**Kick-off memo: motorized camera pan unit**

Our studio and event customers put cameras on telescopic columns where no operator can stand. They need a flat motorized unit that turns the camera, or the whole column, about a vertical axis by remote control. It stands on a wheeled base or hangs from a ceiling.

We will build 60 a year. We are a small precision machine shop. There will be no moulds or dies for this product, and one fitter builds each unit with ordinary hand tools.

**Load and motion**
- Carry 35 kg upright and 20 kg hanging.
- Withstand a 50 N push at the top of a 1.5 m column.
- Turn 185° each way from home, at up to 30°/s.
- Give 2.5 N m running and 5.5 N m peak.
- Stay put without power. Free play at the camera mount: 0.2° at most.
- Survive somebody swinging the camera by hand.

**Size**
- At most 200 mm across and 120 mm high, safety eye aside.
- At most 3.5 kg.

**Must fit**
- Our columns and bases join by a 60° dovetail: 24 mm wide, 18.6 mm at the neck, 6 mm high and 67 mm long, under a 96 x 58 mm flange. The unit has this dovetail below and grips one above. A loaded column must drop in from above.
- A 3/8-16 tripod thread below and 1/4-20 threads on top.
- An M6 eye bolt to DIN 580 for a safety line.

**Electrical**
- 10 to 18 V on a four-pin XLR, from a 12 V, 3 A supply. A second XLR feeds the camera.
- RS-422 on an RJ45 socket, and space for one later socket.
- Left, right and home buttons and a status lamp on the body.

**Environment**
- Dry rooms, 5 to 40 °C.

---

## What the column does to a flat unit

The push sets the structure: 50 N × 1.5 m = 75 N m of tilt. The weights are mild beside it, at 35 × 9.81 = 343 N down or 196 N hanging. The joint must hold both ways.

The motion needs little power. 30°/s is 5 rpm, and 2.5 N m × 0.52 rad/s = 1.3 W. Holding still, free play and rough handling decide the drive.

| Choice | Taken | Alternative | Why it loses |
|---|---|---|---|
| Table bearing | One crossed-roller ring, 35 x 95 x 15 mm | Two 10 mm ball bearings, 30 mm between centres | 40 mm tall, not 15; stacked over this drive, the unit grows from 101 to 126 mm |
| Last reduction | Worm, 80:1 | Belt, 20 to 120 teeth | Only 6:1, so it needs another stage, and a brake to hold |
| Motor place | Beside the worm, joined by a belt | In line with the worm | The bay leaves √(84² − 38²) − 29 = 46 mm past the worm's housing; the motor is 65 mm long |
| Hand shove | Slip clutch | Wheel fixed to the table | 50 N on a 0.5 m arm puts 25 / 0.032 = 780 N on the teeth |
| Camera wiring | Loop outside, limited travel | Slip ring | 370° of travel already covers the circle |

## Layers in 101 mm

Heights count from the drum's underside. The foot's middle is 10 mm high, 9 thick over the dovetail plate and 3 under the clutch's nut. The worm wheel lies at 17 to 25 mm, the deck at 36 to 42 and the bearing at 42 to 57. The table's face is at 65. The dovetail plate reaches 10 mm below, and the clamp's knob 26 mm above the table. The drum and table are 175 mm across. Clamp and knob stay inside that circle, even with the jaws open.

## Turning slowly and staying put

A 12 V gearmotor gives 0.1 N m at 400 rpm. Two 20-tooth pulleys pass this on one to one, and the worm brings it to 5 rpm.

| | Needed | Available, at an assumed 35% worm efficiency |
|---|---|---|
| Running | 2.5 N m | 0.1 × 80 × 0.35 = 2.8 N m |
| Peak | 5.5 N m | 0.21 × 80 × 0.35 = 5.9 N m at the driver's current limit |
| Clutch | above 5.9 N m | slips at 8 N m |

The worm has module 0.8 and a 12 mm pitch diameter, so its lead angle is 3.8°. An efficiency of 35% means a friction angle near 7°, so the table cannot drive the worm back.

Free play is set at assembly. The worm's carrier swings on a dowel, and an eccentric moves the mesh 0.3 mm each way. A set screw takes the end float out of the worm's two angular contact bearings. The fitter sets 0.02 mm of backlash at the tightest place of a turn. I expect up to 0.05 mm at the loosest: 0.05 / 32 = 0.09° at the table.

## A shove stops at the clutch

The wheel turns on the hub, squeezed between the hub's flange and a keyed washer. A disc spring presses with 1.5 kN: 1,500 × 0.12 × 2 faces × 0.023 m = 8.3 N m. The nut trims this to 8. The teeth and the worm's thrust bearing then see no more than 8 / 0.032 = 250 N.

## Taking 75 N m down to the base

Eight M4 screws on a 45 mm circle hold the table to the inner ring, at 4 × 75 / (8 × 0.045) = 0.83 kN on the worst. Eight on 83 mm hold the outer ring, at 0.45 kN.

The cover's rim is only 3.5 mm thick, so it should not carry the column. Four bosses in the gear case's wall stand directly under the outer ring. M5 screws tie them to the cover's thick middle, where the dovetail plate is bolted. Six rim pads are faced level with that middle, so all ten screws clamp on one plane. The rim's top face stays 0.3 mm below the housing's shoulder.

## Gripping a dovetail from above

A plain groove with a locking screw would make someone slide a loaded column 67 mm endways. I use a fixed rear jaw and a front jaw that opens 8 mm. The gap grows from 19 to 27 mm, and the 24 mm dovetail drops in. Two springs push the jaw open.

The plate's flange sits on the clamp body's end cheeks, and the front jaw stays 0.3 mm below it. Tilted across the jaws, the flange pries on its far edge: 75 / 0.039 m = 1.9 kN, taken as 2 kN of lift. At a friction of 0.2 the flank turns that into 2 × tan(60° − 11.3°) = 2.3 kN outward, which stud and knob bear. The stud's 3.8 mm neck sees 2,300 / 11.3 = 203 MPa, against a yield point near 415 MPa even for annealed 42CrMo4. Two flanged bushes under the jaw hold it down.

## Pieces for 60 a year without moulds

| Pieces | Material | Process and what it asks |
|---|---|---|
| Housing, cover, turntable | 6061-T6, anodised | Turned, then milled; round outlines and cutter radii in corners |
| Hub, knob | 6061-T6, hard anodised | Turned, then milled; the hub's fits in one chucking |
| Clamp body, jaws | 6061-T6, hard anodised | Milled; sliding faces open to the cutter |
| V plate | 6061-T6, anodised | Milled; dovetail and holes in one set-up |
| Worm carrier, bearing cap, motor plate | 6061-T6 | Milled; the carrier's seats bored in line |
| Worm | 42CrMo4 bar at 30 HRC | Turned, seats ground; no heat treatment after cutting |
| Stud, bushes, keeper, thrust disc | 42CrMo4, blackened | Turned |
| Camera anchor | 42CrMo4 bar at 30 HRC, blackened | Milled |
| Mesh eccentric | Brass C360 | Turned and milled |
| Clutch washer | Stainless 304 | Laser cut flat |
| Jaw springs | Stainless 304 | Coiled |
| Home flag, panel bracket, port blank | PA12 | Printed from nylon powder |
| Main and panel boards | FR4 | Etched and soldered |

Bearings, worm wheel, gearmotor, belt, pulleys, disc spring, lock nut, sockets and screws are bought.

## Power, signals and finding home

Sockets mount from behind a 2.5 mm wall, and a snap-in blank fills the spare port. Supply leads branch to the main board and, through a 3.15 A fuse, to the camera outlet. On the board a step-up converter feeds the motor's bridge; its choke stands between the plugs. A clip under the deck guides the board's supply leads past the gear case. Each plug on the main board has its own size. No wire crosses the joint.

The motor's encoder gives 48 × 20.4 × 80 = 78,000 counts per table turn. A half-circle flag under the table tells an optical switch on which side of home it stands, up to half a turn away. The controller stores where the table stopped, which settles the last 5° of travel. Each flag edge resets the count, in case the clutch has slipped.

## Building from the top, then from below

1. Bolt bearing and home sensor to the housing, and the turntable to the bearing.
2. Build worm, motor and belt on the carrier at the bench, and tension the belt.
3. Screw the hub up into the inner ring. Fit the eccentric, then the drive with its wheel, then the clutch. Set mesh and clutch, and grease the gear.
4. Fit sockets, panel and main board, plug in and test.
5. Close the cover and add the dovetail plate. Screw the finished clamp on top, then the camera's anchor behind it.

With the cover off, a straight key reaches both belt-tension screws without disturbing the mesh. The outlet fuse also lies behind the cover, so changing it is a workshop job.

## Verdict against the brief

| Target | Verdict |
|---|---|
| 35 kg upright, 20 kg hanging | To be proof-tested |
| 50 N at 1.5 m | To be tested. The knob's washer is steel, as nylon may creep at 2,300 N / 61 mm² = 38 MPa and slacken the jaw. Grease lets the knob turn easily |
| 185° each way, 30°/s | Nothing in the drum stops the table short of 185°; the software limits are to be tested. Speed to be tested: 400 / 80 = 5 rpm at 12 V, with none in reserve; if it falls short, the converter must hold a higher voltage. Straight from a 10 V supply it would be 5 × 10 / 12 = 4.2 rpm, or 25°/s at best, so the step-up converter holds 12.5 V, half a volt of it for the bridge. At an assumed 90% efficiency and 0.5 V in the series diode, it draws up to 12.5 × 1.68 / 0.9 / 9.5 = 2.5 A on 10 V, through a 3.15 A fuse and a 5 A diode |
| 2.5 and 5.5 N m | To be tested; the peak has 7% in hand and rests on the assumed efficiency. Below 5.5 / (0.21 × 80) = 33%, the driver's limit must rise |
| Holds without power | To be tested under vibration; there is no brake |
| Free play of 0.2° | To be tested; 0.09° expected from the mesh |
| Swung by hand | Clutch slip to be tested on each unit |
| 200 x 120 mm | Met: 175 x 101 mm |
| 3.5 kg | To be weighed; about 3.1 kg expected, of which the bearing is 0.62 |
| Dovetails, threads, eye bolt | Met: dovetail 24 x 18.6 x 6 x 67 mm below, a 27 mm gap above, 3/8-16, 1/4-20, and M6 14 mm deep for the eye's 13 mm shank; the tripod thread is free only with the dovetail plate off, and the 1/4-20 threads only with no column in the clamp. The eye's strength in a fall, pulled sideways, has still to be worked out |
| Supply, sockets, buttons | Two four-pin XLRs, the RJ45 and three buttons met; RS-422 and the 10 to 18 V range are to be tested. The lamp's LED isn't in the model yet and must be added to the panel board. Space for a later socket is missed: one like the others reaches in to a radius of 80.5 − 19 = 61.5 mm, and the cable clip starts at 64, so the clip must move. At its limit the motor's bridge takes 12.5 × 1.68 = 21 W, which the losses in converter and diode raise to 24 W of the 36 W, and the camera gets most of the rest |
| 5 to 40 °C | To be tested; a series diode for 1.7 A may reach about 110 °C with the motor held at its limit. The larger one carries up to 2.5 A on 10 V, where its heat and the converter's are still to be measured |
| 60 a year, no moulds, hand tools | No moulds: met, by the processes above. Hand tools: met, with keys, screwdriver, nut driver, spanners, hammer, crimping pliers and soldering iron. 60 a year: not shown; the hours per unit must be added up |

The safety line holds the drum, so a hanging camera needs its own. A steel bridge on the turntable, behind the clamp, takes this short second line and turns with the camera. If the line has 50 mm of slack and stretches 1 mm for each kilonewton, 20 kg pull with 196 + √(2 × 196 × 0.05 × 10⁶) = 4,600 N. That bends the bridge with 4,600 × 26 / 4 / 82 = 365 MPa and puts 4 × 4.6 × 42 / (8 × 45) + 4.6 / 8 = 2.7 kN on the worst table screw. The bridge's steel yields near 650 MPa, and an M4 screw of class 8.8 has a proof load of 5.1 kN. But the pull also tilts the unit with 4.6 × 42 = 193 N m for an instant, far more than the 75 N m of the push. So the line may have no more slack than this; bearing, base screws and dovetails must be worked out for that tilt before release, and the drop is to be tested with the drum's own line in place.

One more point is open. There is no stop button; the controller stops the motor when commands cease. Whether that is enough is a question to the buyer, not answered yet; if not, the motor's supply needs a stop switch.

design.py (build123d, millimetres) builds the pieces and their assembly, and ends with product, the parts list, where each made piece names the folder of its shop programs. Its other words: bodies: what moves as one, the first standing still; joins: how the copies of a body hold; joints: a tree, each at 0 in the pose drawn; stops: copies that meet at the end of a range; couples: gears, screws, belts and cables; followers: pushed along until they touch; springs: their two ends; cables: drawn only; order: each copy with the way it comes from, and how far; show: about six seconds of the product at work; stands: false if it is held, hung or bolted down; mounted: what a wall, door or bench holds; in_place: wound, tied or threaded where it sits; carries: the load of its use; yearly: how many are made in a year; spec: the ratings, loads, sizes and flows of such a product; drives: what moves each axis; tools: tool points with their payload; tolerances: datums, sizes and fits that matter, by piece. Part 1 of 3:

FILE: design.py
"""Low-profile pan unit for a camera column: a worm-driven turntable with a dovetail clamp."""
import math

from build123d import *


# Heights count from the drum's underside. Angles round the drum count from the serial socket toward +x.
BODY_R, BODY_H = 87.5, 65
PAN = -20
PAN_TRAVEL = 185  # each way from home
EDGE, LEAD_IN = 0.3, 0.5
PITCH = {2.5: 0.45, 3: 0.5, 4: 0.7, 5: 0.8, 6: 1, 6.35: 1.27, 9.525: 1.5875, 25: 1.5}
TAP_DRILL = {2.5: 2.05, 3: 2.5, 4: 3.3, 5: 4.2, 6: 5.1, 6.35: 5.1, 9.525: 8}
CLEAR = {2.5: 2.9, 3: 3.4, 4: 4.5, 5: 5.5, 6: 6.6}
SINK = 2.24  # head of an ISO 10642 screw, in diameters
DOWEL_D, DOWEL_L, PRESS, SLIP = 4, 10, 0.02, 0.05  # dowel holes are reamed so much under or over the pin

# Drum wall: four port pockets and the control pocket
DRUM_H = 57
PORT_PITCH = 22
IN_ANGLE, OUT_ANGLE, SERIAL_ANGLE, BLANK_ANGLE, PANEL_ANGLE = (k * PORT_PITCH for k in range(-2, 3))
PORT_ANGLES = (IN_ANGLE, OUT_ANGLE, SERIAL_ANGLE, BLANK_ANGLE)
POCKET_Z, POCKET_H, POCKET_CORNER = 26, 32, 2
PORT_W, PORT_FLOOR_R, PORT_Z = 27.5, 83, 25
PORT_D, PORT_SCREWS = 22, ((-9.9, 9.9), (9.9, -9.9))  # cut-out for Neutrik A series sockets, mounted from behind
PORT_SCREW_D, SOCKET_PILOT_D = 3.2, 2.4  # for Neutrik's 2.9 x 8 A-screws
PANEL_W, PANEL_FLOOR_R = 30, 85.5
CONTROL_X, CONTROL_PITCH = -11, 8
LAMP_Y, *BUTTON_YS = (k * CONTROL_PITCH for k in (1.5, 0.5, -0.5, -1.5))
LAMP_D, BUTTON_HOLE_D, BUTTON_PROUD = 3, 4.2, 1

# Drive bay and deck
BAY_R, FACET_R, BAY_CORNER = 84, 80.5, 5.5
REBATE_R, COVER_T, RIM_RELIEF = 86, 3.5, 0.3  # the rebate centres the cover, and its shoulder stays clear of the rim
REBATE_Z = COVER_T + RIM_RELIEF
DECK_Z, DECK_TOP = 36, 42
BOSS_ANGLES, BOSS_PCR, BOSS_R = tuple(range(60, 301, 48)), 80.5, 4.5
BOSS_TAP, BOSS_DRILL, BOSS_RUN_OUT = 7.5, 9.6, 2  # the bosses end level with the gear case; the cut runs so many degrees past the outer two
RELIEF_ANGLES, RELIEF_R, RELIEF_Z = (-62, 38), 65, 38.5
RIM_TOP, TROUGH_RS, TROUGH_CORNER = 46, (51, 81), 8.5
OPENING_R, UNDERCUT_R, UNDERCUT_Z = 28, 37, 41
WINDOW_X, WINDOW_R, WINDOW_SIZE, WINDOW_CORNER = -2.75, 71.75, (31.5, 11.5), 3.5
SENSOR_ANGLE, SENSOR_R, SENSOR_SCREWS = 120, 66, (-9.5, 9.5)
WIRE_HOLE_ANGLE, WIRE_HOLE_D = 141, 12
ANCHOR_ANGLE, ANCHOR_Z, ANCHOR_LAND_R = BOSS_ANGLES[3], (DECK_Z + RIM_TOP) / 2, 12
ANCHOR_SEAT_D, ANCHOR_SEAT, ANCHOR_TAP, ANCHOR_DRILL = 22, 1, 14, 15.6  # for an M6 eye bolt DIN 580: collar 20, shank 13
CLIP_ANGLE, CLIP_R, CLIP_REACH, CLIP_BORE, CLIP_T, CLIP_W = BLANK_ANGLE, 60, 8.3, 4.8, 1.2, 9.5
FUSE_ANGLE, FUSE_R, FUSE_D, FUSE_L, FUSE_Z = -72, 56, 5.2, 20, 9.5  # 5 x 20 cartridge, IEC 60127-2
HOLDER_SIZE, HOLDER_LUG_X, HOLDER_LUG_Z = (27, 9, 3), 12.5, 9

# Gear case: a wall round the wheel, from the deck down to the cover, closed at the worm by the carrier.
# Its bosses stand under the slewing ring and take the column's moment straight down to the V plate
CASE_R, CASE_T, CASE_Z, CASE_OPENING = 34.5, 3, 10, 92
CASE_BOSS_ANGLES, CASE_BOSS_R, CASE_TAP, CASE_DRILL = (-157.5, -67.5, 67.5, 157.5), 5, 14, 16.5  # angles from the worm

# Crossed-roller slewing ring, pattern RU66
RING_BORE, RING_D, RING_H, RING_RACE_D = 35, 95, 15, 66
INNER_PCR, OUTER_PCR, RING_HOLES, INNER_START = 22.5, 41.5, 8, 22.5
RING_TOP, RING_TAP, RING_DRILL = DECK_TOP + RING_H, 7, 9
M4_CBORE_D, M4_CBORE = 8, 4.4
SPIGOT_D = RING_BORE - 0.02

# Turntable
TABLE_Z = 57.6
TABLE_BOSS_R, TABLE_SPIGOT, TABLE_RECESS_D, TABLE_RECESS_Z = 29.5, 4, 29, 61
TABLE_TROUGH_RS, TABLE_WEB_Z = (55, 85.7), 62.5
LIP_R, LIP_Z = 85.2, 59.5  # the drum's lip stands inside the turntable's rim as a labyrinth
FLAG_T, FLAG_TIP_Z, FLAG_ARC = 1.6, 47, 180
FLAG_FOOT_R, FLAG_FOOT_T, FLAG_SCREW_R, FLAG_SCREW_ANGLES = 48.5, 2, 52, (15, 90, 165)
FLAG_TAP, FLAG_DRILL = 5, 5.9

# Worm gear, 80 to 1, in lithium-soap PAO grease of NLGI grade 2
DRIVE_TURN = ANCHOR_ANGLE - 180
MODULE, TEETH, PRESSURE, BACKLASH = 0.8, 80, 20, 0.02  # module and pressure angle along the worm's axis
CENTRES, WORM_Z = 38, 21
WORM_LEAD, WHEEL_R = math.pi * MODULE, TEETH * MODULE / 2
WORM_R = CENTRES - WHEEL_R
WORM_TIP_R, WORM_ROOT_R = WORM_R + MODULE, WORM_R - 1.25 * MODULE
WORM_FLANK = math.tan(math.radians(PRESSURE))
WORM_GAP = WORM_LEAD / 2 - 2.5 * MODULE * WORM_FLANK  # width at the root
WORM_HALF, WORM_SHANK_D, WORM_SHOULDER, WORM_STEP, WORM_END = 9, 8, 20, -30, -44
WHEEL_W, WHEEL_BORE, WHEEL_TIP_R, THROAT_R = 8, 35, WHEEL_R + 1.5 * MODULE, WORM_R - MODULE
WHEEL_Z = WORM_Z - WHEEL_W / 2

# Hub and slip clutch. A disc spring squeezes the wheel between the hub's flange and a keyed washer. Its nut is set until the table
# slips at 8 N m (1.5 kN, friction 0.12 on two faces of radius 23), so that a shove puts no more than 250 N on teeth and worm
SLIP_TORQUE = 8
HUB_R, HUB_FLANGE_R, HUB_FLANGE_T, HUB_SPIGOT, HUB_SCREWS = 26.5, 28, 5.5, 4.5, 4
HUB_FIT, HUB_JOURNAL, HUB_BORE, HUB_FLOOR = 0.01, WHEEL_W - 0.5, 29, -3  # spigot and journal are turned so much under their bores
STUB_D, STUB_FLATS, STUB_BORE, STUB_END, STUB_THREAD = 25, 22, 17, -20, 9.5
HUB_Z = WHEEL_Z + WHEEL_W
HUB_H = DECK_TOP - HUB_Z
CLUTCH_D, CLUTCH_T, CLUTCH_PLAY = 52, 1.5, 0.25
DISC_D, DISC_BORE, DISC_T, DISC_FREE, DISC_H = 50, 25.4, 1.5, 3.1, 2.6  # DIN 2093
CLUTCH_NUT_D, CLUTCH_NUT_T, CLUTCH_NUT_SLOT = 38, 7, (2, 5)  # KM5, DIN 981

# Worm carrier: x along the worm, y away from the pan axis
BALL_BORE, BALL_D, BALL_W, BALL_RACE_D = 6, 15, 5, 8.9  # angular contact bearing 719/6
BALL_END, BALL_SEAT_D = WORM_SHOULDER + BALL_W, BALL_D + 0.01  # seats H7: the outer rings slide in by hand
CHEEK_IN, CHEEK_OUT, CHEEK_HALF, SHOULDER_D, BACK_WALL = 20, 29, 10.5, 13, 2.5
FLANGE_Z = WORM_Z + CHEEK_HALF
FLANGE_ENDS, FLANGE_CORNER = (-53.5, 48), 4.5
MOTOR_WING, SCREW_WING = (-29.5, 63.5), (38, 58)  # inner corners of the flange's two wings
CARRIER_SCREWS = ((-48, 32), (43, 33), (43, 52.5))
PIVOT, ECCENTRIC = (-46, 41), (42, 42)  # the eccentric swings the carrier about the pivot, 0.3 each way at the mesh
PIVOT_D, PIVOT_L, PIVOT_OUT, SEAT_DEEP = 5, 8, 2.9, 3
CAM_D, CAM_T, THROW, JOURNAL_D, JOURNAL_L = 8, SEAT_DEEP - 0.1, 0.6, PIVOT_D - SLIP, 5
HEX_FLATS, HEX_L, HEX_HOLE_D = 4, 5, 6.2
CAP_SCREWS = ((7.3, 7.3), (-7.3, -7.3))
CAP_T, CAP_SIDE, CAP_CORNER, CAP_SPIGOT_D, CAP_SPIGOT = 4.5, 20.4, 3, 14.9, 1
THRUST_T, THRUST_RECESS, PRELOAD_D, PRELOAD_L = 2.5, 0.5, 4, 10
CHEEK_TAP, CHEEK_DRILL = 6.3, 7.2

# Gearmotor and belt
BELT_CENTRES, BELT_PITCH, BELT_W, BELT_T, BELT_TOOTH = 24, 2, 4, 0.63, 0.75  # 2GT, 88 long
PULLEY_TEETH, PULLEY_R, PULLEY_L, PULLEY_HUB = 20, 6.11, 11.5, 5.5
SHAFT_D, SHAFT_FLAT, FLAT_L = 4, 1.5, 11
MOTOR_D, MOTOR_L, MOTOR_BOSS_D, MOTOR_SCREWS = 25, 65, 7, (-8.5, 8.5)
MOTOR_Y = CENTRES + BELT_CENTRES
PLATE_T, PLATE_YS, PLATE_PILOT_D, BELT_SET = 3, (43, 75), 7.1, 1.5
FOOT_T, FOOT_END, FOOT_CORNER = 2.5, (-52.5, 63), 3
PLATE_SCREWS = ((-35.5, 50), (-48.5, 58))  # upright, one on each side of the belt

# Bottom cover and V plate
COVER_R, COVER_HUB_R, COVER_HUB_Z = REBATE_R - 0.1, 50, CASE_Z
COVER_WELL_RS, COVER_WELL_Z, COVER_FLAT = (7.5, 20.5), 4, 39.5  # room for the clutch's nut, and for the main board's leads
PAD_R, PAD_RIM_R = 5, BOSS_PCR + BOSS_R  # six pads rise to the hub's level, so that all ten screws clamp on one plane
BASE_CBORE_D, BASE_SCREW_Z = 10, 4  # button heads sunk in the cover's underside leave the screws a grip of 6
TRIPOD_D = 9.525  # 3/8-16 UNC tripod thread
V_SIZE, V_CORNER, V_T, V_SUNK, V_PLAY = (96, 58), 8, 5, 1, 0.2  # the flange seats on both end cheeks of the clamp's body
V_L, V_H, V_NECK, V_WIDE, V_LEAD_IN = 67, 6, 18.6, 24, 1
V_SCREWS = tuple((x, y) for x in (-18, 18) for y in (-20.5, 20.5))
BASE = V_T - V_SUNK + V_H

# Clamp: x along the jaws, the knob toward -y, heights from the turntable's face
CLAMP_L, CLAMP_W, CLAMP_H, CLAMP_BOW, CLAMP_CORNER = 108, 56, 25, 225, 12
JAW_L, JAW_Z, JAW_BACK, JAW_CORNER, JAW_PLAY = 70, 9.5, 23, 7, 0.1
JAW_Y, JAW_LAND, JAW_DEEP, DOVETAIL = 9.5, 0.8, 6.5, 60
JAW_UNDERCUT = (JAW_DEEP - JAW_LAND) / math.tan(math.radians(DOVETAIL))
JAW_OPEN, JAW_TRAVEL = 1.5, 8
JAW_SIDE = 0.35  # room on each side of the front jaw and its bushes; the pins guide it
JAW_LOW = 0.3  # the front jaw's top stays so far under the face on which a V plate seats
JAW_SCREWS, M5_CBORE_D, M5_CBORE = ((-20, 17.5), (20, 17.5)), 9, 5
SLOT_ENDS, SLOT_Z = ((40.5, 11.5), (46, 16)), 9
SLOTS = tuple(tuple((sx * x, sy * y) for x, y in SLOT_ENDS) for sx in (-1, 1) for sy in (-1, 1))
CLAMP_SCREWS = tuple(((a[0] + b[0]) / 2, (a[1] + b[1]) / 2) for a, b in SLOTS)
ACCESSORY_HOLES, ACCESSORY_D, ACCESSORY_TAP, ACCESSORY_DRILL = ((-43.5, 0), (43.5, 0)), 6.35, 10, 14  # 1/4-20 UNC
CLAMP_DOWELS, CLAMP_DOWEL_IN, CLAMP_DOWEL_DRILL = ((-32, 0), (32, 0)), 4.5, 6
TETHER_Y, TETHER_SIZE, TETHER_OPENING, TETHER_XS = 42, (36, 10, 18), (16, 11), (-13, 13)  # anchor for the camera's own safety line
TETHER_SCREWS = tuple((x, TETHER_Y) for x in TETHER_XS)
STUD_Z, GUIDE_XS = 14, (-27, 27)
GUIDE_L, GUIDE_HOLE_D, GUIDE_HOLE = 45, 4.2, 14.2  # the pins have room for the jaw's lift, which the bushes bear
SPRING_SEAT_D, SPRING_SEAT, SPRING_D, SPRING_WIRE, SPRING_FREE = 6, 2, 5.5, 0.5, 36
SPRING_L = 2 * (JAW_Y + SPRING_SEAT) + JAW_OPEN
BUSH_XS, BUSH_Y, BUSH_TAP, BUSH_DRILL = (-14, 14), -13.5, 6, 7.1  # two flanged bushes hold the front jaw down
BUSH_BORE, BUSH_D, BUSH_L, BUSH_FLANGE_D, BUSH_FLANGE_T = 4.2, 6.5, 3.6, 10, 1.5
BUSH_PLAY = 0.1  # between the bushes' flanges and the body's ledges, before hard anodising
BUSH_SLOTS = tuple(((x, BUSH_Y), (x, BUSH_Y - JAW_TRAVEL)) for x in BUSH_XS)
BUSH_SLOT_W, BUSH_ROOM_W, BUSH_LEDGE_Z = BUSH_D + 2 * JAW_SIDE, BUSH_FLANGE_D + 2 * JAW_SIDE, JAW_Z - BUSH_L + BUSH_PLAY
WASHER_T = 1.6
KNOB_L, KNOB_R, KNOB_FACE_R, KNOB_STEP_R, KNOB_NECK_R = 30, 12, 10.5, 9.5, 5.5
KNOB_NECK, KNOB_STEP, KNOB_GRIP, KNOB_NOSE = 10, 12, (14.5, 26), 27.5
KNOB_RECESS_D, KNOB_FLOOR, KNOB_THREAD = 10.5, 17.5, 7.5
FLUTES, FLUTE_PCR, FLUTE_D, FLUTE_END = 12, 13.2, 4, 18
KNOB_Y = -(CLAMP_W / 2 + JAW_OPEN + WASHER_T)
STUD_D, STUD_THREAD, STUD_TAIL_D, STUD_TAIL, STUD_RELIEF = 6, 20, 5, 12, (3.8, 1.6)
STUD_L = JAW_Y - KNOB_Y + KNOB_FLOOR + JAW_TRAVEL - JAW_OPEN
STUD_TAP, STUD_DRILL = 6, 7.5
KEEPER_BORE, KEEPER_D, KEEPER_T = 2.7, 8, 1.6

# Sockets and blank: z outward, from the inside of the wall for the sockets and from the pocket's floor for the blank
WALL_T = PORT_FLOOR_R - FACET_R
SOCKET_FLANGE, SOCKET_FLANGE_T, SOCKET_BODY, SOCKET_L, SOCKET_TAIL = 25, 6.5, 21, 19, 23
SOCKET_NOSE_D, SOCKET_MOUTH_D, SOCKET_INSERT_D, SOCKET_DEEP = 21.8, 19.4, 15.6, 14
XLR_PINS, XLR_PIN_D = ((-4.1, 0.2), (-2.1, -3.2), (2.1, -3.2), (4.1, 0.2)), 1.6
LATCH_Y, LATCH_T, LATCH_W, LATCH_ROOT, LATCH_OUT, SHIELD_X = 9.6, 0.8, 5, -18, 5.6, 6.6
BLANK_PLAY = 0.3
HOOK_L, HOOK_W, HOOK_T, HOOK_Y, HOOK_STEM = 15, 9, 2, 9.8, 3  # snap hooks
HOOK_BARB, BARB_W, BARB_L, BARB_RETURN = 0.7, 5, 7, 35

# Boards
BOARD_T, BOARD_CORNER = 1.6, 3
MAIN_ANGLE, MAIN_R, MAIN_SIZE, PILLAR_H = 99, 56.5, (72, 36), 6
MAIN_HOLES, MAIN_HOLE_D = tuple((x, y) for x in (-32, 32) for y in (-14, 13.5)), 3.2
HEADERS = {  # series, ways, middle of the pin row, turn
    "Power": ("XH", 2, (31, -0.25), 90), "Motor": ("XH", 6, (-31, -0.25), 90), "Serial": ("PH", 5, (20, 14.5), 0),
    "Panel": ("PH", 6, (3.5, 14.5), 0), "Home": ("PH", 4, (-20, 14.5), 0)}
JST = {"XH": (2.5, 4.9, 5.75, 7, 9.8), "PH": (2, 3.9, 4.5, 6, 8)}  # pitch, ends, width, height, mated height
CHOKE_SIZE, CHOKE_AT = (10, 10, 5), (15, -5)  # the step-up converter's largest part
SWITCH_H, SWITCH_BODY, SWITCH_BODY_H, SWITCH_STEM_D, SWITCH_TRAVEL = 11, 6, 3.5, 3.5, 0.25
PANEL_BOARD_R, PANEL_BOARD_XS, PANEL_BOARD_YS = PANEL_FLOOR_R + BUTTON_PROUD - SWITCH_H - BOARD_T, (-16.5, 11), (-16.5, 14.5)
POST_X, POST_W = -2.5, 8
PANEL_HOLES, PANEL_HOLE_D, PANEL_HEADER = ((POST_X, 4), (POST_X, -12)), 2.7, (7, -5)
BRACKET_T, BRACKET_R, BRACKET_END, BRACKET_SCREWS = 5, 55, 12.5, ((0, -59.5), (8.5, -59.5))

UP = (Align.CENTER, Align.CENTER, Align.MIN)
DOWN = (Align.CENTER, Align.CENTER, Align.MAX)
FLIP = Rot(180, 0, 0)
DRIVE = Rot(0, 0, DRIVE_TURN)
MAIN = Rot(0, 0, MAIN_ANGLE) * Pos(0, -MAIN_R, DECK_Z - PILLAR_H) * Rot(0, 180, 0)


def spoke(angle, r, z=0):
    """A place at that angle and radius, with -y pointing outward."""
    return Rot(0, 0, angle) * Pos(0, -r, z)


def wall(angle, r, z):
    """A place on the drum's wall, with z pointing outward and y up."""
    return spoke(angle, r, z) * Rot(90, 0, 0)


def xy(place):
    return place.position.X, place.position.Y


def bolt_circle(r, count, start=0):
    return [xy(Rot(0, 0, start + 360 * k / count) * Pos(r, 0)) for k in range(count)]


def cheek(x):
    """A place on the worm's axis, with z along the worm and y up."""
    return Location(Plane((x, CENTRES, WORM_Z), x_dir=(0, 1, 0), z_dir=(1, 0, 0)))


BOSSES = [xy(spoke(angle, BOSS_PCR)) for angle in BOSS_ANGLES]
CASE_BOSSES = [xy(spoke(ANCHOR_ANGLE + angle, OUTER_PCR)) for angle in CASE_BOSS_ANGLES]
OUTER_HOLES = bolt_circle(OUTER_PCR, RING_HOLES, DRIVE_TURN + 180 / RING_HOLES)
OPEN_HOLES = [hole for hole in OUTER_HOLES if min(math.dist(hole, boss) for boss in CASE_BOSSES) > CASE_BOSS_R]
INNER_HOLES = bolt_circle(INNER_PCR, RING_HOLES, INNER_START)
HUB_HOLES = bolt_circle(INNER_PCR, HUB_SCREWS, INNER_START)
PIVOT_HOLES = [xy(DRIVE * Pos(*p)) for p in (PIVOT, ECCENTRIC)]
CARRIER_HOLES = [xy(DRIVE * Pos(*p)) for p in CARRIER_SCREWS]
PILLAR_HOLES = [xy(MAIN * Pos(*p)) for p in MAIN_HOLES]
SENSOR_HOLES = [xy(spoke(SENSOR_ANGLE, SENSOR_R + step)) for step in SENSOR_SCREWS]
BRACKET_HOLES = [xy(Rot(0, 0, PANEL_ANGLE) * Pos(*p)) for p in BRACKET_SCREWS]
FLAG_HOLES = [xy(spoke(SENSOR_ANGLE + angle, FLAG_SCREW_R)) for angle in FLAG_SCREW_ANGLES]
WIRE_HOLE, CLIP_HOLE, FUSE_HOLE = xy(spoke(WIRE_HOLE_ANGLE, SENSOR_R)), xy(spoke(CLIP_ANGLE, CLIP_R)), xy(spoke(FUSE_ANGLE, FUSE_R))
M3_HOLES = [*PILLAR_HOLES, *SENSOR_HOLES, *BRACKET_HOLES, CLIP_HOLE, FUSE_HOLE]


def section(*points):
    """A half section in radius and height, to revolve about z."""
    with BuildSketch(Plane.XZ) as half:
        Polygon(*points, align=None)
    return half.sketch


def annulus(inner, outer):
    with BuildSketch() as band:
        Circle(outer)
        Circle(inner, mode=Mode.SUBTRACT)
    return band.sketch


def drilled(d, depth, thread=0, thread_depth=0):
    """A blind hole down from the origin, with its drill point, and its thread at the major diameter."""
    with BuildPart() as hole:
        revolve(section((0, 0), (0, -depth - d / 2 / math.tan(math.radians(70))), (d / 2, -depth), (d / 2, 0)), Axis.Z)
        if thread:
            Cylinder(thread / 2, thread_depth, align=DOWN)
    return hole.part


def tapped(size, thread_depth, depth):
    return drilled(TAP_DRILL[size], depth, size, thread_depth)


def corners(sketch):
    """The vertices at which an outline has a kink."""
    def heading(edge, vertex):
        return edge.tangent_at(0 if (edge @ 0 - Vector(vertex)).length < 1e-4 else 1)

    def kinked(vertex):
        a, b = (heading(e, vertex) for e in sketch.edges() if min((e @ t - Vector(vertex)).length for t in (0, 1)) < 1e-4)
        return a.cross(b).length > 0.01

    return [v for v in sketch.vertices() if kinked(v)]


# ---------------------------------------------------------------- drum


def bay_outline():
    """The drive bay: flat seats behind the pockets, and bosses for the cover's screws."""
    with BuildSketch() as bay:
        Circle(BAY_R)
        with Locations([spoke(angle, BODY_R) for angle in (*PORT_ANGLES, PANEL_ANGLE)]):
            Rectangle(BODY_R, 2 * (BODY_R - FACET_R), mode=Mode.SUBTRACT)
        with Locations([spoke(angle, BOSS_PCR) * Rot(0, 0, -90) for angle in BOSS_ANGLES]):
            Circle(BOSS_R, mode=Mode.SUBTRACT)
        fillet(corners(bay), BAY_CORNER)
    return bay.sketch


def pad_room_outline():
    """Room for the cover's pads, under the bosses of the wall."""
    first, last = BOSS_ANGLES[0] - BOSS_RUN_OUT, BOSS_ANGLES[-1] + BOSS_RUN_OUT
    with BuildSketch() as room:
        with BuildLine() as middle:
            CenterArc((0, 0), PAD_RIM_R + RIM_RELIEF - BAY_CORNER, first - 90, last - first)
        SlotArc(middle.edge(), 2 * BAY_CORNER)
    return room.sketch


def case_outline():
    """The gear case's wall, open toward the worm, with its bosses."""
    with BuildSketch() as case:
        with BuildLine() as middle:
            CenterArc((0, 0), CASE_R + CASE_T / 2, DRIVE_TURN + 90 + CASE_OPENING / 2, 360 - CASE_OPENING)
        SlotArc(middle.edge(), CASE_T)
        with Locations(*CASE_BOSSES):
            Circle(CASE_BOSS_R)
        fillet(corners(case), BAY_CORNER)
    return case.sketch


def relief_outline():
    """Room in the deck for the sockets' flanges."""
    first, last = RELIEF_ANGLES
    with BuildSketch() as relief:
        add(bay_outline())
        Polygon((0, 0), *(xy(spoke(a, 2 * BODY_R)) for a in (first, (first + last) / 2, last)), align=None, mode=Mode.INTERSECT)
        Circle(RELIEF_R, mode=Mode.SUBTRACT)
        fillet(corners(relief), BAY_CORNER)
    return relief.sketch


def trough_outline():
    """The trough round the bearing's seat, which leaves a land over the anchor's thread."""
    inner, outer = TROUGH_RS
    with BuildSketch() as trough:
        Circle(outer)
        with Locations(spoke(ANCHOR_ANGLE, outer) * Rot(0, 0, -90)):
            Circle(ANCHOR_LAND_R, mode=Mode.SUBTRACT)
        fillet(corners(trough), TROUGH_CORNER)
        Circle(inner, mode=Mode.SUBTRACT)
    return trough.sketch


def window_outline():
    """The opening in the deck that takes the top of the panel board."""
    with BuildSketch() as window:
        with Locations(spoke(PANEL_ANGLE, WINDOW_R) * Pos(WINDOW_X, 0)):
            RectangleRounded(*WINDOW_SIZE, WINDOW_CORNER)
    return window.sketch


HOUSING_LIP = ((BODY_R, DRUM_H - EDGE), (BODY_R - EDGE, DRUM_H), (LIP_R, DRUM_H), (LIP_R, LIP_Z - EDGE), (LIP_R - EDGE, LIP_Z))
HOUSING_TOP = ((BAY_R + EDGE, LIP_Z), (BAY_R, LIP_Z - EDGE), (BAY_R, RIM_TOP), (RING_D / 2 + LEAD_IN, RIM_TOP),
               (RING_D / 2, RIM_TOP - LEAD_IN), (RING_D / 2, DECK_TOP), (UNDERCUT_R, DECK_TOP), (UNDERCUT_R, UNDERCUT_Z),
               (OPENING_R, UNDERCUT_Z))


def make_housing():
    with BuildPart() as housing:
        revolve(section((OPENING_R, REBATE_Z), (REBATE_R, REBATE_Z), (REBATE_R, EDGE), (REBATE_R + EDGE, 0), (BODY_R - EDGE, 0),
                        (BODY_R, EDGE), *HOUSING_LIP, *HOUSING_TOP), Axis.Z)
        extrude(bay_outline(), DECK_Z, mode=Mode.SUBTRACT)
        extrude(pad_room_outline(), CASE_Z, dir=(0, 0, 1), mode=Mode.SUBTRACT)
        with BuildSketch(Plane.XY.offset(CASE_Z)):
            add(case_outline())
        extrude(amount=DECK_Z - CASE_Z)
        extrude(relief_outline(), RELIEF_Z, mode=Mode.SUBTRACT)
        extrude(window_outline(), RIM_TOP, mode=Mode.SUBTRACT)
        with BuildSketch(Plane.XY.offset(DECK_TOP)):
            add(trough_outline())
        extrude(amount=RIM_TOP - DECK_TOP, mode=Mode.SUBTRACT)
        for d, places in ((4, OPEN_HOLES + CARRIER_HOLES), (3, M3_HOLES), (PIVOT_D - PRESS, PIVOT_HOLES), (WIRE_HOLE_D, [WIRE_HOLE])):
            with Locations([(x, y, DECK_Z) for x, y in places]):
                Cylinder(d / 2, DECK_TOP - DECK_Z, align=UP, mode=Mode.SUBTRACT)
        with Locations(Pos(*WIRE_HOLE, DECK_TOP), Pos(*WIRE_HOLE, DECK_Z) * FLIP):
            Cone(WIRE_HOLE_D / 2, WIRE_HOLE_D / 2 + LEAD_IN, LEAD_IN, align=DOWN, mode=Mode.SUBTRACT)
        with Locations([Pos(x, y, CASE_Z) * FLIP for x, y in BOSSES]):
            add(tapped(4, BOSS_TAP, BOSS_DRILL), mode=Mode.SUBTRACT)
        with Locations([Pos(x, y, DECK_TOP) for x, y in CASE_BOSSES]):
            add(tapped(4, RING_TAP, RING_DRILL), mode=Mode.SUBTRACT)
        with Locations([Pos(x, y, CASE_Z) * FLIP for x, y in CASE_BOSSES]):
            add(tapped(5, CASE_TAP, CASE_DRILL), mode=Mode.SUBTRACT)
        for angle in PORT_ANGLES:
            with BuildSketch(Plane(wall(angle, PORT_FLOOR_R, POCKET_Z))):
                RectangleRounded(PORT_W, POCKET_H, POCKET_CORNER)
            extrude(amount=BODY_R - PORT_FLOOR_R, mode=Mode.SUBTRACT)
            with BuildSketch(Plane(wall(angle, FACET_R, PORT_Z))):
                Circle(PORT_D / 2)
                with Locations(*PORT_SCREWS):
                    Circle(PORT_SCREW_D / 2)
            extrude(amount=WALL_T, mode=Mode.SUBTRACT)
        with BuildSketch(Plane(wall(PANEL_ANGLE, PANEL_FLOOR_R, POCKET_Z))):
            RectangleRounded(PANEL_W, POCKET_H, POCKET_CORNER)
        extrude(amount=BODY_R - PANEL_FLOOR_R, mode=Mode.SUBTRACT)
        with BuildSketch(Plane(wall(PANEL_ANGLE, WINDOW_R, POCKET_Z))):
            with Locations((CONTROL_X, LAMP_Y)):
                Circle(LAMP_D / 2)
            with Locations([(CONTROL_X, y) for y in BUTTON_YS]):
                Circle(BUTTON_HOLE_D / 2)
        extrude(amount=PANEL_FLOOR_R - WINDOW_R, mode=Mode.SUBTRACT)
        with Locations(wall(ANCHOR_ANGLE, BODY_R - ANCHOR_SEAT, ANCHOR_Z)):  # M6 anchor for a rigger's safety line
            Cone(ANCHOR_SEAT_D / 2, ANCHOR_SEAT_D / 2 + 2 * ANCHOR_SEAT, 2 * ANCHOR_SEAT, align=UP, mode=Mode.SUBTRACT)
            add(tapped(6, ANCHOR_TAP, ANCHOR_DRILL), mode=Mode.SUBTRACT)
    return housing.part


COVER_TOP = ((PAD_RIM_R - EDGE, COVER_HUB_Z), (PAD_RIM_R, COVER_HUB_Z - EDGE), (PAD_RIM_R, COVER_T),
             (COVER_R - LEAD_IN, COVER_T), (COVER_R, COVER_T - LEAD_IN))


def cover_floor_outline():
    """The thin part of the cover, round its hub and its pads."""
    with BuildSketch() as floor:
        add(annulus(COVER_HUB_R, BODY_R + BAY_CORNER))
        with Locations(*BOSSES):
            Circle(PAD_R, mode=Mode.SUBTRACT)
    return floor.sketch


def make_cover():
    """Its thick middle is the gear case's floor and the unit's foot. Hub and pads are faced in one cut; the thin rim only closes the bay."""
    with BuildPart() as cover:
        revolve(section((TRIPOD_D / 2, 0), (TRIPOD_D / 2, COVER_HUB_Z), *COVER_TOP, (COVER_R, EDGE), (COVER_R - EDGE, 0)), Axis.Z)
        with BuildSketch(Plane.XY.offset(COVER_T)):
            add(cover_floor_outline())
        extrude(amount=COVER_HUB_Z, mode=Mode.SUBTRACT)
        chamfer([e for e in cover.edges().group_by(Axis.Z)[-1] if math.isclose(e.radius, COVER_HUB_R)], LEAD_IN)
        with BuildSketch():
            RectangleRounded(V_SIZE[0] + V_PLAY, V_SIZE[1] + V_PLAY, V_CORNER)
        extrude(amount=V_SUNK, mode=Mode.SUBTRACT)
        with BuildSketch(Plane.XY.offset(COVER_WELL_Z)):
            add(annulus(*COVER_WELL_RS))
        extrude(amount=COVER_HUB_Z, mode=Mode.SUBTRACT)
        with Locations(spoke(MAIN_ANGLE, COVER_FLAT, COVER_T)):
            Box(2 * COVER_HUB_R, COVER_HUB_R - COVER_FLAT + 1, COVER_HUB_Z, align=(Align.CENTER, Align.MAX, Align.MIN), mode=Mode.SUBTRACT)
        with Locations([Pos(x, y) * FLIP for x, y in CASE_BOSSES]):
            CounterBoreHole(CLEAR[5] / 2, BASE_CBORE_D / 2, BASE_SCREW_Z)
        with Locations(*V_SCREWS):
            Hole(6 / 2)
        with Locations([Pos(x, y) * FLIP for x, y in BOSSES]):
            CounterSinkHole(CLEAR[4] / 2, SINK * 4 / 2, counter_sink_angle=90)
    return cover.part


def make_v_plate():
    flank = (V_WIDE - V_NECK) / 2 * math.tan(math.radians(DOVETAIL))
    with BuildPart() as plate:
        with BuildSketch():
            RectangleRounded(*V_SIZE, V_CORNER)
        extrude(amount=V_T)
        with Locations([Pos(x, y) * FLIP for x, y in V_SCREWS]):
            CounterSinkHole(CLEAR[6] / 2, SINK * 6 / 2, counter_sink_angle=90)
        with BuildSketch(Plane.YZ):
            Polygon((-V_NECK / 2, 0), (-V_WIDE / 2, -flank), (-V_WIDE / 2, -V_H), (V_WIDE / 2, -V_H), (V_WIDE / 2, -flank),
                    (V_NECK / 2, 0), align=None)
        extrude(amount=V_L / 2, both=True)
        chamfer(plate.faces().sort_by(Axis.Z)[0].edges(), V_LEAD_IN)
    return plate.part


def make_blank():
    """Fills the expansion pocket flush with the drum. Two arms turn back from its stem and catch behind the wall.
    Their barbs slope both ways, so that a thumb on the stem's end pushes it out from the bay with about 15 N."""
    seat, catch, tip, inner = PORT_D / 2 - 0.1, -WALL_T, -1, HOOK_Y - HOOK_T
    crest = catch - HOOK_BARB / math.tan(math.radians(BARB_RETURN))
    with BuildPart() as arm:
        with BuildSketch(Plane.YZ) as side:
            Polygon((0, 0), (0, -HOOK_L), (HOOK_Y, -HOOK_L), (HOOK_Y, tip), (inner, tip), (inner, HOOK_T - HOOK_L),
                    (HOOK_STEM, HOOK_T - HOOK_L), (HOOK_STEM, 0), align=None)
            fillet([v for v in side.vertices() if v.X > 0 and v.Y < tip - 1], 1.5)
        extrude(amount=HOOK_W / 2, both=True)
        with BuildPart():
            revolve(section((HOOK_Y - 1, tip), (HOOK_Y - 1, crest - BARB_L), (seat + HOOK_BARB, crest - 0.6), (seat + HOOK_BARB, crest),
                            (seat, catch), (seat, tip)), Axis.Z)
            Box(BARB_W, POCKET_H, POCKET_H, align=(Align.CENTER, Align.MIN, Align.CENTER), mode=Mode.INTERSECT)
    with BuildPart() as blank:
        with BuildSketch():
            RectangleRounded(PORT_W - 2 * BLANK_PLAY, POCKET_H - 2 * BLANK_PLAY, POCKET_CORNER - BLANK_PLAY)
        extrude(amount=BODY_R - PORT_FLOOR_R + 1)
        with Locations((0, 0, -PORT_FLOOR_R)):
            Cylinder(BODY_R, 2 * POCKET_H, rotation=(90, 0, 0), mode=Mode.INTERSECT)
        with Locations((0, PORT_Z - POCKET_Z)), PolarLocations(0, 2):
            add(arm.part)
    return blank.part


def make_panel_bracket():
    """Hangs under the deck and carries the panel board; z = 0 is the deck."""
    face, top, depth = -PANEL_BOARD_R, POCKET_Z - DECK_Z, 8
    with BuildPart() as bracket:
        with BuildSketch():
            with Locations((POST_X - POST_W / 2, -BRACKET_R)):
                RectangleRounded(BRACKET_END - POST_X + POST_W / 2, PANEL_BOARD_R - BRACKET_R - depth / 2, 2, align=(Align.MIN, Align.MAX))
        extrude(amount=-BRACKET_T)
        with BuildSketch(Plane.YZ.offset(POST_X)):
            foot = top + PANEL_HOLES[1][1] - POST_W / 2
            Polygon((face, 0), (face, foot), (face + depth, foot), (face + depth + 2, -BRACKET_T), (face + depth + 2, 0), align=None)
        extrude(amount=POST_W / 2, both=True)
        with Locations(*BRACKET_SCREWS):
            Hole(CLEAR[3] / 2)
        with Locations([Pos(x, face, top + y) * Rot(90, 0, 0) for x, y in PANEL_HOLES]):
            Hole(1.9 / 2, depth + 3)
    return bracket.part


# ---------------------------------------------------------------- pan joint


TABLE_UNDERSIDE = ((SPIGOT_D / 2 - LEAD_IN, RING_TOP - TABLE_SPIGOT), (SPIGOT_D / 2, RING_TOP - TABLE_SPIGOT + LEAD_IN),
                   (SPIGOT_D / 2, RING_TOP), (TABLE_BOSS_R, RING_TOP), (TABLE_BOSS_R, TABLE_Z), (BODY_R - EDGE, TABLE_Z), (BODY_R, TABLE_Z + EDGE))


def make_turntable():
    with BuildPart() as table:
        revolve(section((0, BODY_H), (0, RING_TOP - TABLE_SPIGOT), *TABLE_UNDERSIDE, (BODY_R, BODY_H - EDGE), (BODY_R - EDGE, BODY_H)), Axis.Z)
        extrude(annulus(*TABLE_TROUGH_RS), TABLE_WEB_Z, mode=Mode.SUBTRACT)
        Cylinder(TABLE_RECESS_D / 2, TABLE_RECESS_Z, align=UP, mode=Mode.SUBTRACT)
        with Locations([(x, y, BODY_H) for x, y in INNER_HOLES]):  # under the clamp
            CounterBoreHole(CLEAR[4] / 2, M4_CBORE_D / 2, M4_CBORE)
        with Locations([(x, y, BODY_H) for x, y in (*CLAMP_SCREWS, *TETHER_SCREWS)]):
            Hole(5 / 2)
        with Locations([(x, y, BODY_H) for x, y in CLAMP_DOWELS]):
            Hole((DOWEL_D - PRESS) / 2)
        with Locations([Pos(x, y, TABLE_Z) * FLIP for x, y in FLAG_HOLES]):
            add(tapped(3, FLAG_TAP, FLAG_DRILL), mode=Mode.SUBTRACT)
    return table.part


def make_flag():
    """Its blade cuts the home sensor's beam for half a turn, so the sensor tells on which side of home the table stands.
    Home is the blade's edge on +x; z = 0 is the turntable's underside."""
    inner, outer, tip = SENSOR_R - FLAG_T / 2, SENSOR_R + FLAG_T / 2, FLAG_TIP_Z - TABLE_Z
    with BuildPart() as flag:
        revolve(section((FLAG_FOOT_R, 0), (FLAG_FOOT_R, -FLAG_FOOT_T), (inner, -FLAG_FOOT_T), (inner, tip), (outer, tip), (outer, 0)), Axis.Z, FLAG_ARC)
        with Locations([Rot(0, 0, angle) * Pos(FLAG_SCREW_R, 0) for angle in FLAG_SCREW_ANGLES]):
            Hole(CLEAR[3] / 2)
    return flag.part


HUB_SPIGOT_R, HUB_JOURNAL_R, HUB_TOP = (RING_BORE - HUB_FIT) / 2, (WHEEL_BORE - HUB_FIT) / 2, HUB_H + HUB_SPIGOT
HUB_CLUTCH_END = ((STUB_D / 2 - 1, STUB_END), (STUB_D / 2, STUB_END + 1), (STUB_D / 2, -HUB_JOURNAL), (HUB_JOURNAL_R - LEAD_IN, -HUB_JOURNAL),
                  (HUB_JOURNAL_R, LEAD_IN - HUB_JOURNAL), (HUB_JOURNAL_R, 0), (HUB_FLANGE_R - EDGE, 0), (HUB_FLANGE_R, EDGE))


def stub_outline(play=0.0):
    """The hub's threaded stub, with the two flats that key the clutch washer."""
    with BuildSketch() as stub:
        Circle((STUB_D + play) / 2)
        Rectangle(2 * STUB_D, STUB_FLATS + play, mode=Mode.INTERSECT)
    return stub.sketch


def make_hub():
    """z = 0 is the flange's face, on which the wheel slips."""
    with BuildPart() as hub:
        revolve(section((STUB_BORE / 2, HUB_FLOOR), (STUB_BORE / 2, STUB_END), *HUB_CLUTCH_END, (HUB_FLANGE_R, HUB_FLANGE_T), (HUB_R, HUB_FLANGE_T),
                        (HUB_R, HUB_H - EDGE), (HUB_R - EDGE, HUB_H), (HUB_SPIGOT_R, HUB_H), (HUB_SPIGOT_R, HUB_TOP - LEAD_IN),
                        (HUB_SPIGOT_R - LEAD_IN, HUB_TOP), (HUB_BORE / 2, HUB_TOP), (HUB_BORE / 2, HUB_FLOOR)), Axis.Z)
        with Locations((0, 0, STUB_END)), GridLocations(0, STUB_FLATS + STUB_D, 1, 2):
            Box(STUB_D, STUB_D, -HUB_JOURNAL - STUB_END, align=UP, mode=Mode.SUBTRACT)
        with Locations([Pos(x, y) * FLIP for x, y in HUB_HOLES]):
            CounterBoreHole(CLEAR[4] / 2, M4_CBORE_D / 2, M4_CBORE)
    return hub.part


def make_clutch_washer():
    with BuildPart() as washer:
        with BuildSketch():
            Circle(CLUTCH_D / 2)
            add(stub_outline(CLUTCH_PLAY), mode=Mode.SUBTRACT)
        extrude(amount=CLUTCH_T)
    return washer.part


def worm_profile(stock=0.0):
    """Radius and place along the worm from its pulley end, with stock on the ground seats."""
    shaft, journal, shank = SHAFT_D / 2 - 0.005 + stock, BALL_BORE / 2 + stock, WORM_SHANK_D / 2
    return ((shaft - EDGE, WORM_END), (shaft, WORM_END + EDGE), (shaft, WORM_STEP), (journal - EDGE, WORM_STEP), (journal, WORM_STEP + EDGE),
            (journal, -WORM_SHOULDER), (shank, -WORM_SHOULDER), (shank, -WORM_HALF), (WORM_TIP_R - 1, -WORM_HALF), (WORM_TIP_R, 1 - WORM_HALF),
            (WORM_TIP_R, WORM_HALF - 1), (WORM_TIP_R - 1, WORM_HALF), (shank, WORM_HALF), (shank, WORM_SHOULDER), (journal, WORM_SHOULDER),
            (journal, BALL_END - EDGE), (journal - EDGE, BALL_END))


def make_worm():
    """Single start, right hand; the groove crosses +x at z = 0."""
    outer = WORM_TIP_R + 0.2
    mouth = WORM_GAP / 2 + (outer - WORM_ROOT_R) * WORM_FLANK
    with BuildPart() as turn:
        with BuildLine() as path:
            Helix(WORM_LEAD, WORM_LEAD, WORM_R)
        sweep(section((WORM_ROOT_R, -WORM_GAP / 2), (outer, -mouth), (outer, mouth), (WORM_ROOT_R, WORM_GAP / 2)), path.line, is_frenet=True)
    with BuildPart() as worm:
        revolve(section((0, BALL_END), (0, WORM_END), *worm_profile()), Axis.Z)
        turns = math.ceil((WORM_HALF + mouth) / WORM_LEAD)
        for k in range(-turns, turns):
            with Locations((0, 0, k * WORM_LEAD)):
                add(turn.part, mode=Mode.SUBTRACT)
        with Locations((SHAFT_FLAT, 0, WORM_END)):
            Box(SHAFT_D, 2 * SHAFT_D, FLAT_L, align=(Align.MIN, Align.CENTER, Align.MIN), mode=Mode.SUBTRACT)
    return worm.part


def flange_outline():
    (left, right), near, far = FLANGE_ENDS, CENTRES - CHEEK_HALF, CENTRES + CHEEK_HALF
    with BuildSketch() as flange:
        Polygon((left, near), (right, near), (right, SCREW_WING[1]), SCREW_WING, (SCREW_WING[0], far), (MOTOR_WING[0], far), MOTOR_WING,
                (left, MOTOR_WING[1]), align=None)
        fillet(flange.vertices(), FLANGE_CORNER)
        Circle(HUB_FLANGE_R + 1, mode=Mode.SUBTRACT)
    return flange.sketch


def worm_room_outline():
    """Open toward the wheel; the wall behind the worm keeps its grease off motor and belt."""
    with BuildSketch() as room:
        with Locations((0, CENTRES + CHEEK_HALF - BACK_WALL)):
            RectangleRounded(2 * CHEEK_IN, 3 * CHEEK_HALF, FLANGE_CORNER, align=(Align.CENTER, Align.MAX))
    return room.sketch


def make_carrier():
    with BuildPart() as carrier:
        with BuildSketch(Plane.XY.offset(FLANGE_Z)):
            add(flange_outline())
        extrude(amount=DECK_Z - FLANGE_Z)
        with Locations((0, CENTRES, FLANGE_Z)):
            Box(2 * CHEEK_OUT, 2 * CHEEK_HALF, 2 * CHEEK_HALF, align=DOWN)
        extrude(worm_room_outline(), FLANGE_Z, mode=Mode.SUBTRACT)
        with BuildSketch(Plane.XY.offset(DECK_Z)):
            with Locations(*CARRIER_SCREWS):
                SlotCenterToCenter(2 * THROW, CLEAR[4], rotation=90)
            with Locations(ECCENTRIC):
                Circle(HEX_HOLE_D / 2)
            with Locations(*PLATE_SCREWS):
                Circle(3 / 2)
        extrude(amount=FLANGE_Z - DECK_Z, mode=Mode.SUBTRACT)
        with BuildSketch(Plane.XY.offset(DECK_Z)):
            with Locations(PIVOT):
                Circle((PIVOT_D + SLIP) / 2)
            with Locations(ECCENTRIC):
                SlotCenterToCenter(2 * THROW, CAM_D + SLIP)
        extrude(amount=-SEAT_DEEP, mode=Mode.SUBTRACT)
        with Locations(cheek(-BALL_END)):  # seats for two 719/6 bearings, each with its lead-in
            Cylinder(BALL_SEAT_D / 2, BALL_END + CHEEK_OUT, align=UP, mode=Mode.SUBTRACT)
            Cylinder(SHOULDER_D / 2, CHEEK_OUT - BALL_END, align=DOWN, mode=Mode.SUBTRACT)
        with Locations(cheek(-CHEEK_IN), cheek(CHEEK_OUT)):
            Cone(BALL_SEAT_D / 2, BALL_SEAT_D / 2 + EDGE, EDGE, align=DOWN, mode=Mode.SUBTRACT)
        with Locations([cheek(CHEEK_OUT) * Pos(*p) for p in CAP_SCREWS]):
            add(tapped(2.5, CHEEK_TAP, CHEEK_DRILL), mode=Mode.SUBTRACT)
    return carrier.part


JOURNAL = ((JOURNAL_D / 2 - EDGE, JOURNAL_L), (JOURNAL_D / 2, JOURNAL_L - EDGE), (JOURNAL_D / 2, 0))


def make_eccentric():
    """Captive between the deck, at z = 0, and the carrier. A nut driver turns it, and the carrier's screws hold the setting."""
    with BuildPart() as eccentric:
        revolve(section((0, 0), (0, JOURNAL_L), *JOURNAL), Axis.Z)
        with Locations((THROW, 0)):
            Cylinder(CAM_D / 2, CAM_T, align=DOWN)
        with BuildSketch(Plane.XY.offset(-CAM_T)):
            RegularPolygon(HEX_FLATS / 2, 6, major_radius=False)
        extrude(amount=-HEX_L)
    return eccentric.part


def make_bearing_cap():
    """Its set screw drives the thrust disc in until the worm has no end float and a light preload; a nut locks the setting."""
    with BuildPart() as cap:
        with BuildSketch():
            RectangleRounded(CAP_SIDE, CAP_SIDE, CAP_CORNER)
            with Locations(*CAP_SCREWS):
                Circle(CLEAR[2.5] / 2, mode=Mode.SUBTRACT)
        extrude(amount=CAP_T)
        Cylinder(CAP_SPIGOT_D / 2, CAP_SPIGOT, align=DOWN)
        Hole(PRELOAD_D / 2)
    return cap.part


def make_thrust_disc():
    """Its rim, at z = 0, bears on the outer ring alone."""
    r = CAP_SPIGOT_D / 2
    with BuildPart() as thrust:
        revolve(section((0, THRUST_T), (0, THRUST_RECESS), (SHOULDER_D / 2, THRUST_RECESS), (SHOULDER_D / 2, 0), (r - EDGE, 0), (r, EDGE),
                        (r, THRUST_T)), Axis.Z)
    return thrust.part


def plate_outline():
    """The motor plate's upright, from below."""
    with BuildSketch() as upright:
        with Locations((-CHEEK_OUT, PLATE_YS[0])):
            Rectangle(PLATE_T, PLATE_YS[1] - PLATE_YS[0], align=(Align.MAX, Align.MIN))
    return upright.sketch


def foot_outline():
    (end, side), (near, far), face = FOOT_END, PLATE_YS, -CHEEK_OUT - PLATE_T
    with BuildSketch() as foot:
        Polygon((end, near), (-CHEEK_OUT, near), (-CHEEK_OUT, far), (face, far), (face, side), (end, side), align=None)
        fillet(foot.vertices().group_by(Axis.X)[0], FOOT_CORNER)
        fillet(foot.vertices().sort_by_distance((face, side))[0], FLANGE_CORNER)
    return foot.sketch

def make_motor_plate():
    """An angle that slides in the corner of the carrier's cheek and flange to tighten the belt.
    A straight key reaches both its screws from below, with the belt on and the mesh left as it is set."""
    with BuildPart() as plate:
        with BuildSketch(Plane.XY.offset(FLANGE_Z)):
            add(foot_outline())
            with Locations(*PLATE_SCREWS):
                SlotCenterToCenter(BELT_SET, CLEAR[3], rotation=90, mode=Mode.SUBTRACT)
        extrude(amount=-FOOT_T)
        with BuildSketch(Plane.XY.offset(FLANGE_Z)):
            add(plate_outline())
        extrude(amount=-2 * CHEEK_HALF)
        with Locations(cheek(-CHEEK_OUT - PLATE_T) * Pos(BELT_CENTRES, 0) * FLIP):
            Hole(PLATE_PILOT_D / 2, PLATE_T)
            with Locations([(x, 0) for x in MOTOR_SCREWS]):
                CounterSinkHole(CLEAR[3] / 2, SINK * 3 / 2, PLATE_T, counter_sink_angle=90)
    return plate.part


# ---------------------------------------------------------------- clamp


def clamp_outline():
    with BuildSketch() as outline:
        Rectangle(CLAMP_L, 2 * CLAMP_W)
        for side in (-1, 1):
            with Locations((0, side * (CLAMP_BOW - CLAMP_W / 2))):
                Circle(CLAMP_BOW, mode=Mode.INTERSECT)
        fillet(outline.vertices(), CLAMP_CORNER)
    return outline.sketch


def jaw_pocket(play=0.0):
    """The pocket for both jaws, open toward the knob."""
    with BuildSketch() as pocket:
        with Locations((0, JAW_BACK - play)):
            RectangleRounded(JAW_L - 2 * play, JAW_L, JAW_CORNER, align=(Align.CENTER, Align.MAX))
    return pocket.sketch


def dovetail_groove(side):
    """The undercut in a jaw's face, along the clamp; side is +1 for the rear jaw."""
    ledge = CLAMP_H - JAW_DEEP
    with BuildSketch(Plane.YZ) as groove:
        Polygon((side * JAW_Y, ledge), (side * (JAW_Y + JAW_UNDERCUT), ledge), (side * JAW_Y, CLAMP_H - JAW_LAND), align=None)
    return groove.sketch


def make_clamp_body():
    with BuildPart() as body:
        extrude(clamp_outline(), CLAMP_H)
        with BuildSketch(Plane.XY.offset(JAW_Z)):
            add(jaw_pocket())
        extrude(amount=CLAMP_H, mode=Mode.SUBTRACT)
        for width, z in ((M5_CBORE_D, SLOT_Z), (CLEAR[5], 0)):
            with BuildSketch(Plane.XY.offset(z)):
                for middle, (_, end) in zip(CLAMP_SCREWS, SLOTS):
                    SlotCenterPoint(middle, end, width)
            extrude(amount=CLAMP_H, mode=Mode.SUBTRACT)
        with Locations(*JAW_SCREWS):
            Hole(5 / 2)
        with Locations([(x, y, CLAMP_H) for x, y in ACCESSORY_HOLES]):
            add(tapped(ACCESSORY_D, ACCESSORY_TAP, ACCESSORY_DRILL), mode=Mode.SUBTRACT)
        with Locations([Pos(x, y) * FLIP for x, y in CLAMP_DOWELS]):
            add(drilled(DOWEL_D + SLIP, CLAMP_DOWEL_DRILL), mode=Mode.SUBTRACT)
        for width, top in ((BUSH_ROOM_W, BUSH_LEDGE_Z), (BUSH_SLOT_W, JAW_Z)):
            with BuildSketch():
                with Locations([(x, BUSH_Y - JAW_TRAVEL / 2) for x in BUSH_XS]):
                    SlotCenterToCenter(JAW_TRAVEL, width, rotation=90)
            extrude(amount=top, mode=Mode.SUBTRACT)
    return body.part


def rear_jaw_outline():
    with BuildSketch() as outline:
        add(jaw_pocket(JAW_PLAY))
        with Locations((0, JAW_Y)):
            Rectangle(CLAMP_L, CLAMP_W, align=(Align.CENTER, Align.MIN), mode=Mode.INTERSECT)
    return outline.sketch


def make_rear_jaw():
    with BuildPart() as jaw:
        with BuildSketch(Plane.XY.offset(JAW_Z)):
            add(rear_jaw_outline())
        extrude(amount=CLAMP_H - JAW_Z)
        extrude(dovetail_groove(1), JAW_L, both=True, mode=Mode.SUBTRACT)
        with Locations([(x, y, CLAMP_H) for x, y in JAW_SCREWS]):
            CounterBoreHole(CLEAR[5] / 2, M5_CBORE_D / 2, M5_CBORE)
        with Locations(Pos(0, JAW_Y, STUD_Z) * Rot(90, 0, 0)):
            Hole(STUD_TAIL_D / 2)
            with Locations([(x, 0) for x in GUIDE_XS]):
                CounterBoreHole((DOWEL_D - PRESS) / 2, SPRING_SEAT_D / 2, SPRING_SEAT)
    return jaw.part


def front_jaw_outline():
    with BuildSketch() as outline:
        add(clamp_outline())
        with Locations((0, -JAW_Y)):
            Rectangle(JAW_L - 2 * JAW_SIDE, CLAMP_W, align=(Align.CENTER, Align.MAX), mode=Mode.INTERSECT)
    return outline.sketch


def make_front_jaw():
    """It slides on the pocket's floor. Its flank draws a V plate down on to the body, so no weight rests on it."""
    with BuildPart() as jaw:
        with BuildSketch(Plane.XY.offset(JAW_Z)):
            add(front_jaw_outline())
        extrude(amount=CLAMP_H - JAW_LOW - JAW_Z)
        extrude(dovetail_groove(-1), JAW_L, both=True, mode=Mode.SUBTRACT)
        with Locations(Pos(0, -JAW_Y, STUD_Z) * Rot(-90, 0, 0)):
            Hole(CLEAR[STUD_D] / 2)
            with Locations([(x, 0) for x in GUIDE_XS]):
                add(drilled(GUIDE_HOLE_D, GUIDE_HOLE), mode=Mode.SUBTRACT)
                Hole(SPRING_SEAT_D / 2, SPRING_SEAT)
        with Locations([Pos(x, BUSH_Y, JAW_Z) * FLIP for x in BUSH_XS]):
            add(tapped(4, BUSH_TAP, BUSH_DRILL), mode=Mode.SUBTRACT)
    return jaw.part


BUSH_PROFILE = ((BUSH_D / 2, 0), (BUSH_D / 2, -BUSH_L), (BUSH_FLANGE_D / 2, -BUSH_L), (BUSH_FLANGE_D / 2, -BUSH_L - BUSH_FLANGE_T))


def make_bush():
    """Screwed tight under the front jaw, at z = 0; its flange slides under the ledges of the body's slot."""
    with BuildPart() as bush:
        revolve(section((BUSH_BORE / 2, -BUSH_L - BUSH_FLANGE_T), (BUSH_BORE / 2, 0), *BUSH_PROFILE), Axis.Z)
    return bush.part


def make_keeper():
    """The knob's stop at the open end."""
    return ring(KEEPER_BORE, KEEPER_D, KEEPER_T)


def make_camera_anchor():
    """A bridge on the turntable, with room under it for a 5 mm link; z = 0 is the turntable's face."""
    length, width, height = TETHER_SIZE
    with BuildPart() as anchor:
        with BuildSketch(Plane.XZ):
            Rectangle(length, height, align=(Align.CENTER, Align.MIN))
            RectangleRounded(TETHER_OPENING[0], 2 * TETHER_OPENING[1], 3, mode=Mode.SUBTRACT)
        extrude(amount=width / 2, both=True)
        chamfer(anchor.faces().sort_by(Axis.Z)[-1].edges(), LEAD_IN)
        with Locations([(x, 0, height) for x in TETHER_XS]):
            Hole(CLEAR[5] / 2)
    return anchor.part


def make_stud():
    """An M5 tail seats its shoulder on the rear jaw, in high-strength threadlocker; the knob runs on the M6 end."""
    r, tail, (relief_d, relief) = STUD_D / 2, STUD_TAIL_D / 2, STUD_RELIEF
    with BuildPart() as stud:
        revolve(section((0, -STUD_TAIL), (tail - LEAD_IN, -STUD_TAIL), (tail, LEAD_IN - STUD_TAIL), (tail, -relief), (relief_d / 2, -relief),
                        (relief_d / 2, 0), (r, 0), (r, STUD_L - LEAD_IN), (r - LEAD_IN, STUD_L), (0, STUD_L)), Axis.Z)
        with Locations((0, 0, STUD_L)):
            add(tapped(2.5, STUD_TAP, STUD_DRILL), mode=Mode.SUBTRACT)
    return stud.part


KNOB_PROFILE = ((KNOB_NECK_R, 0), (KNOB_NECK_R, KNOB_NECK), (KNOB_STEP_R, KNOB_NECK), (KNOB_STEP_R, KNOB_STEP), (KNOB_R, KNOB_GRIP[0]),
                (KNOB_R, KNOB_GRIP[1]), (KNOB_FACE_R, KNOB_NOSE), (KNOB_FACE_R, KNOB_L - LEAD_IN), (KNOB_FACE_R - LEAD_IN, KNOB_L))


def make_knob():
    with BuildPart() as knob:
        revolve(section((0, KNOB_L), (0, 0), *KNOB_PROFILE), Axis.Z)
        with Locations((0, 0, KNOB_L)):
            CounterBoreHole(STUD_D / 2, KNOB_RECESS_D / 2, KNOB_L - KNOB_FLOOR)
        Hole(CLEAR[STUD_D] / 2, KNOB_THREAD)
        with Locations((0, 0, FLUTE_END)), PolarLocations(FLUTE_PCR, FLUTES):
            Cylinder(FLUTE_D / 2, KNOB_L, align=UP, mode=Mode.SUBTRACT)
            Sphere(FLUTE_D / 2, mode=Mode.SUBTRACT)
    return knob.part


def make_spring():
    return ring(SPRING_D - 2 * SPRING_WIRE, SPRING_D, SPRING_L)


# ---------------------------------------------------------------- boards


def make_main_board():
    with BuildPart() as board:
        with BuildSketch():
            RectangleRounded(*MAIN_SIZE, BOARD_CORNER)
            with Locations(*MAIN_HOLES):
                Circle(MAIN_HOLE_D / 2, mode=Mode.SUBTRACT)
        extrude(amount=BOARD_T)
    return board.part
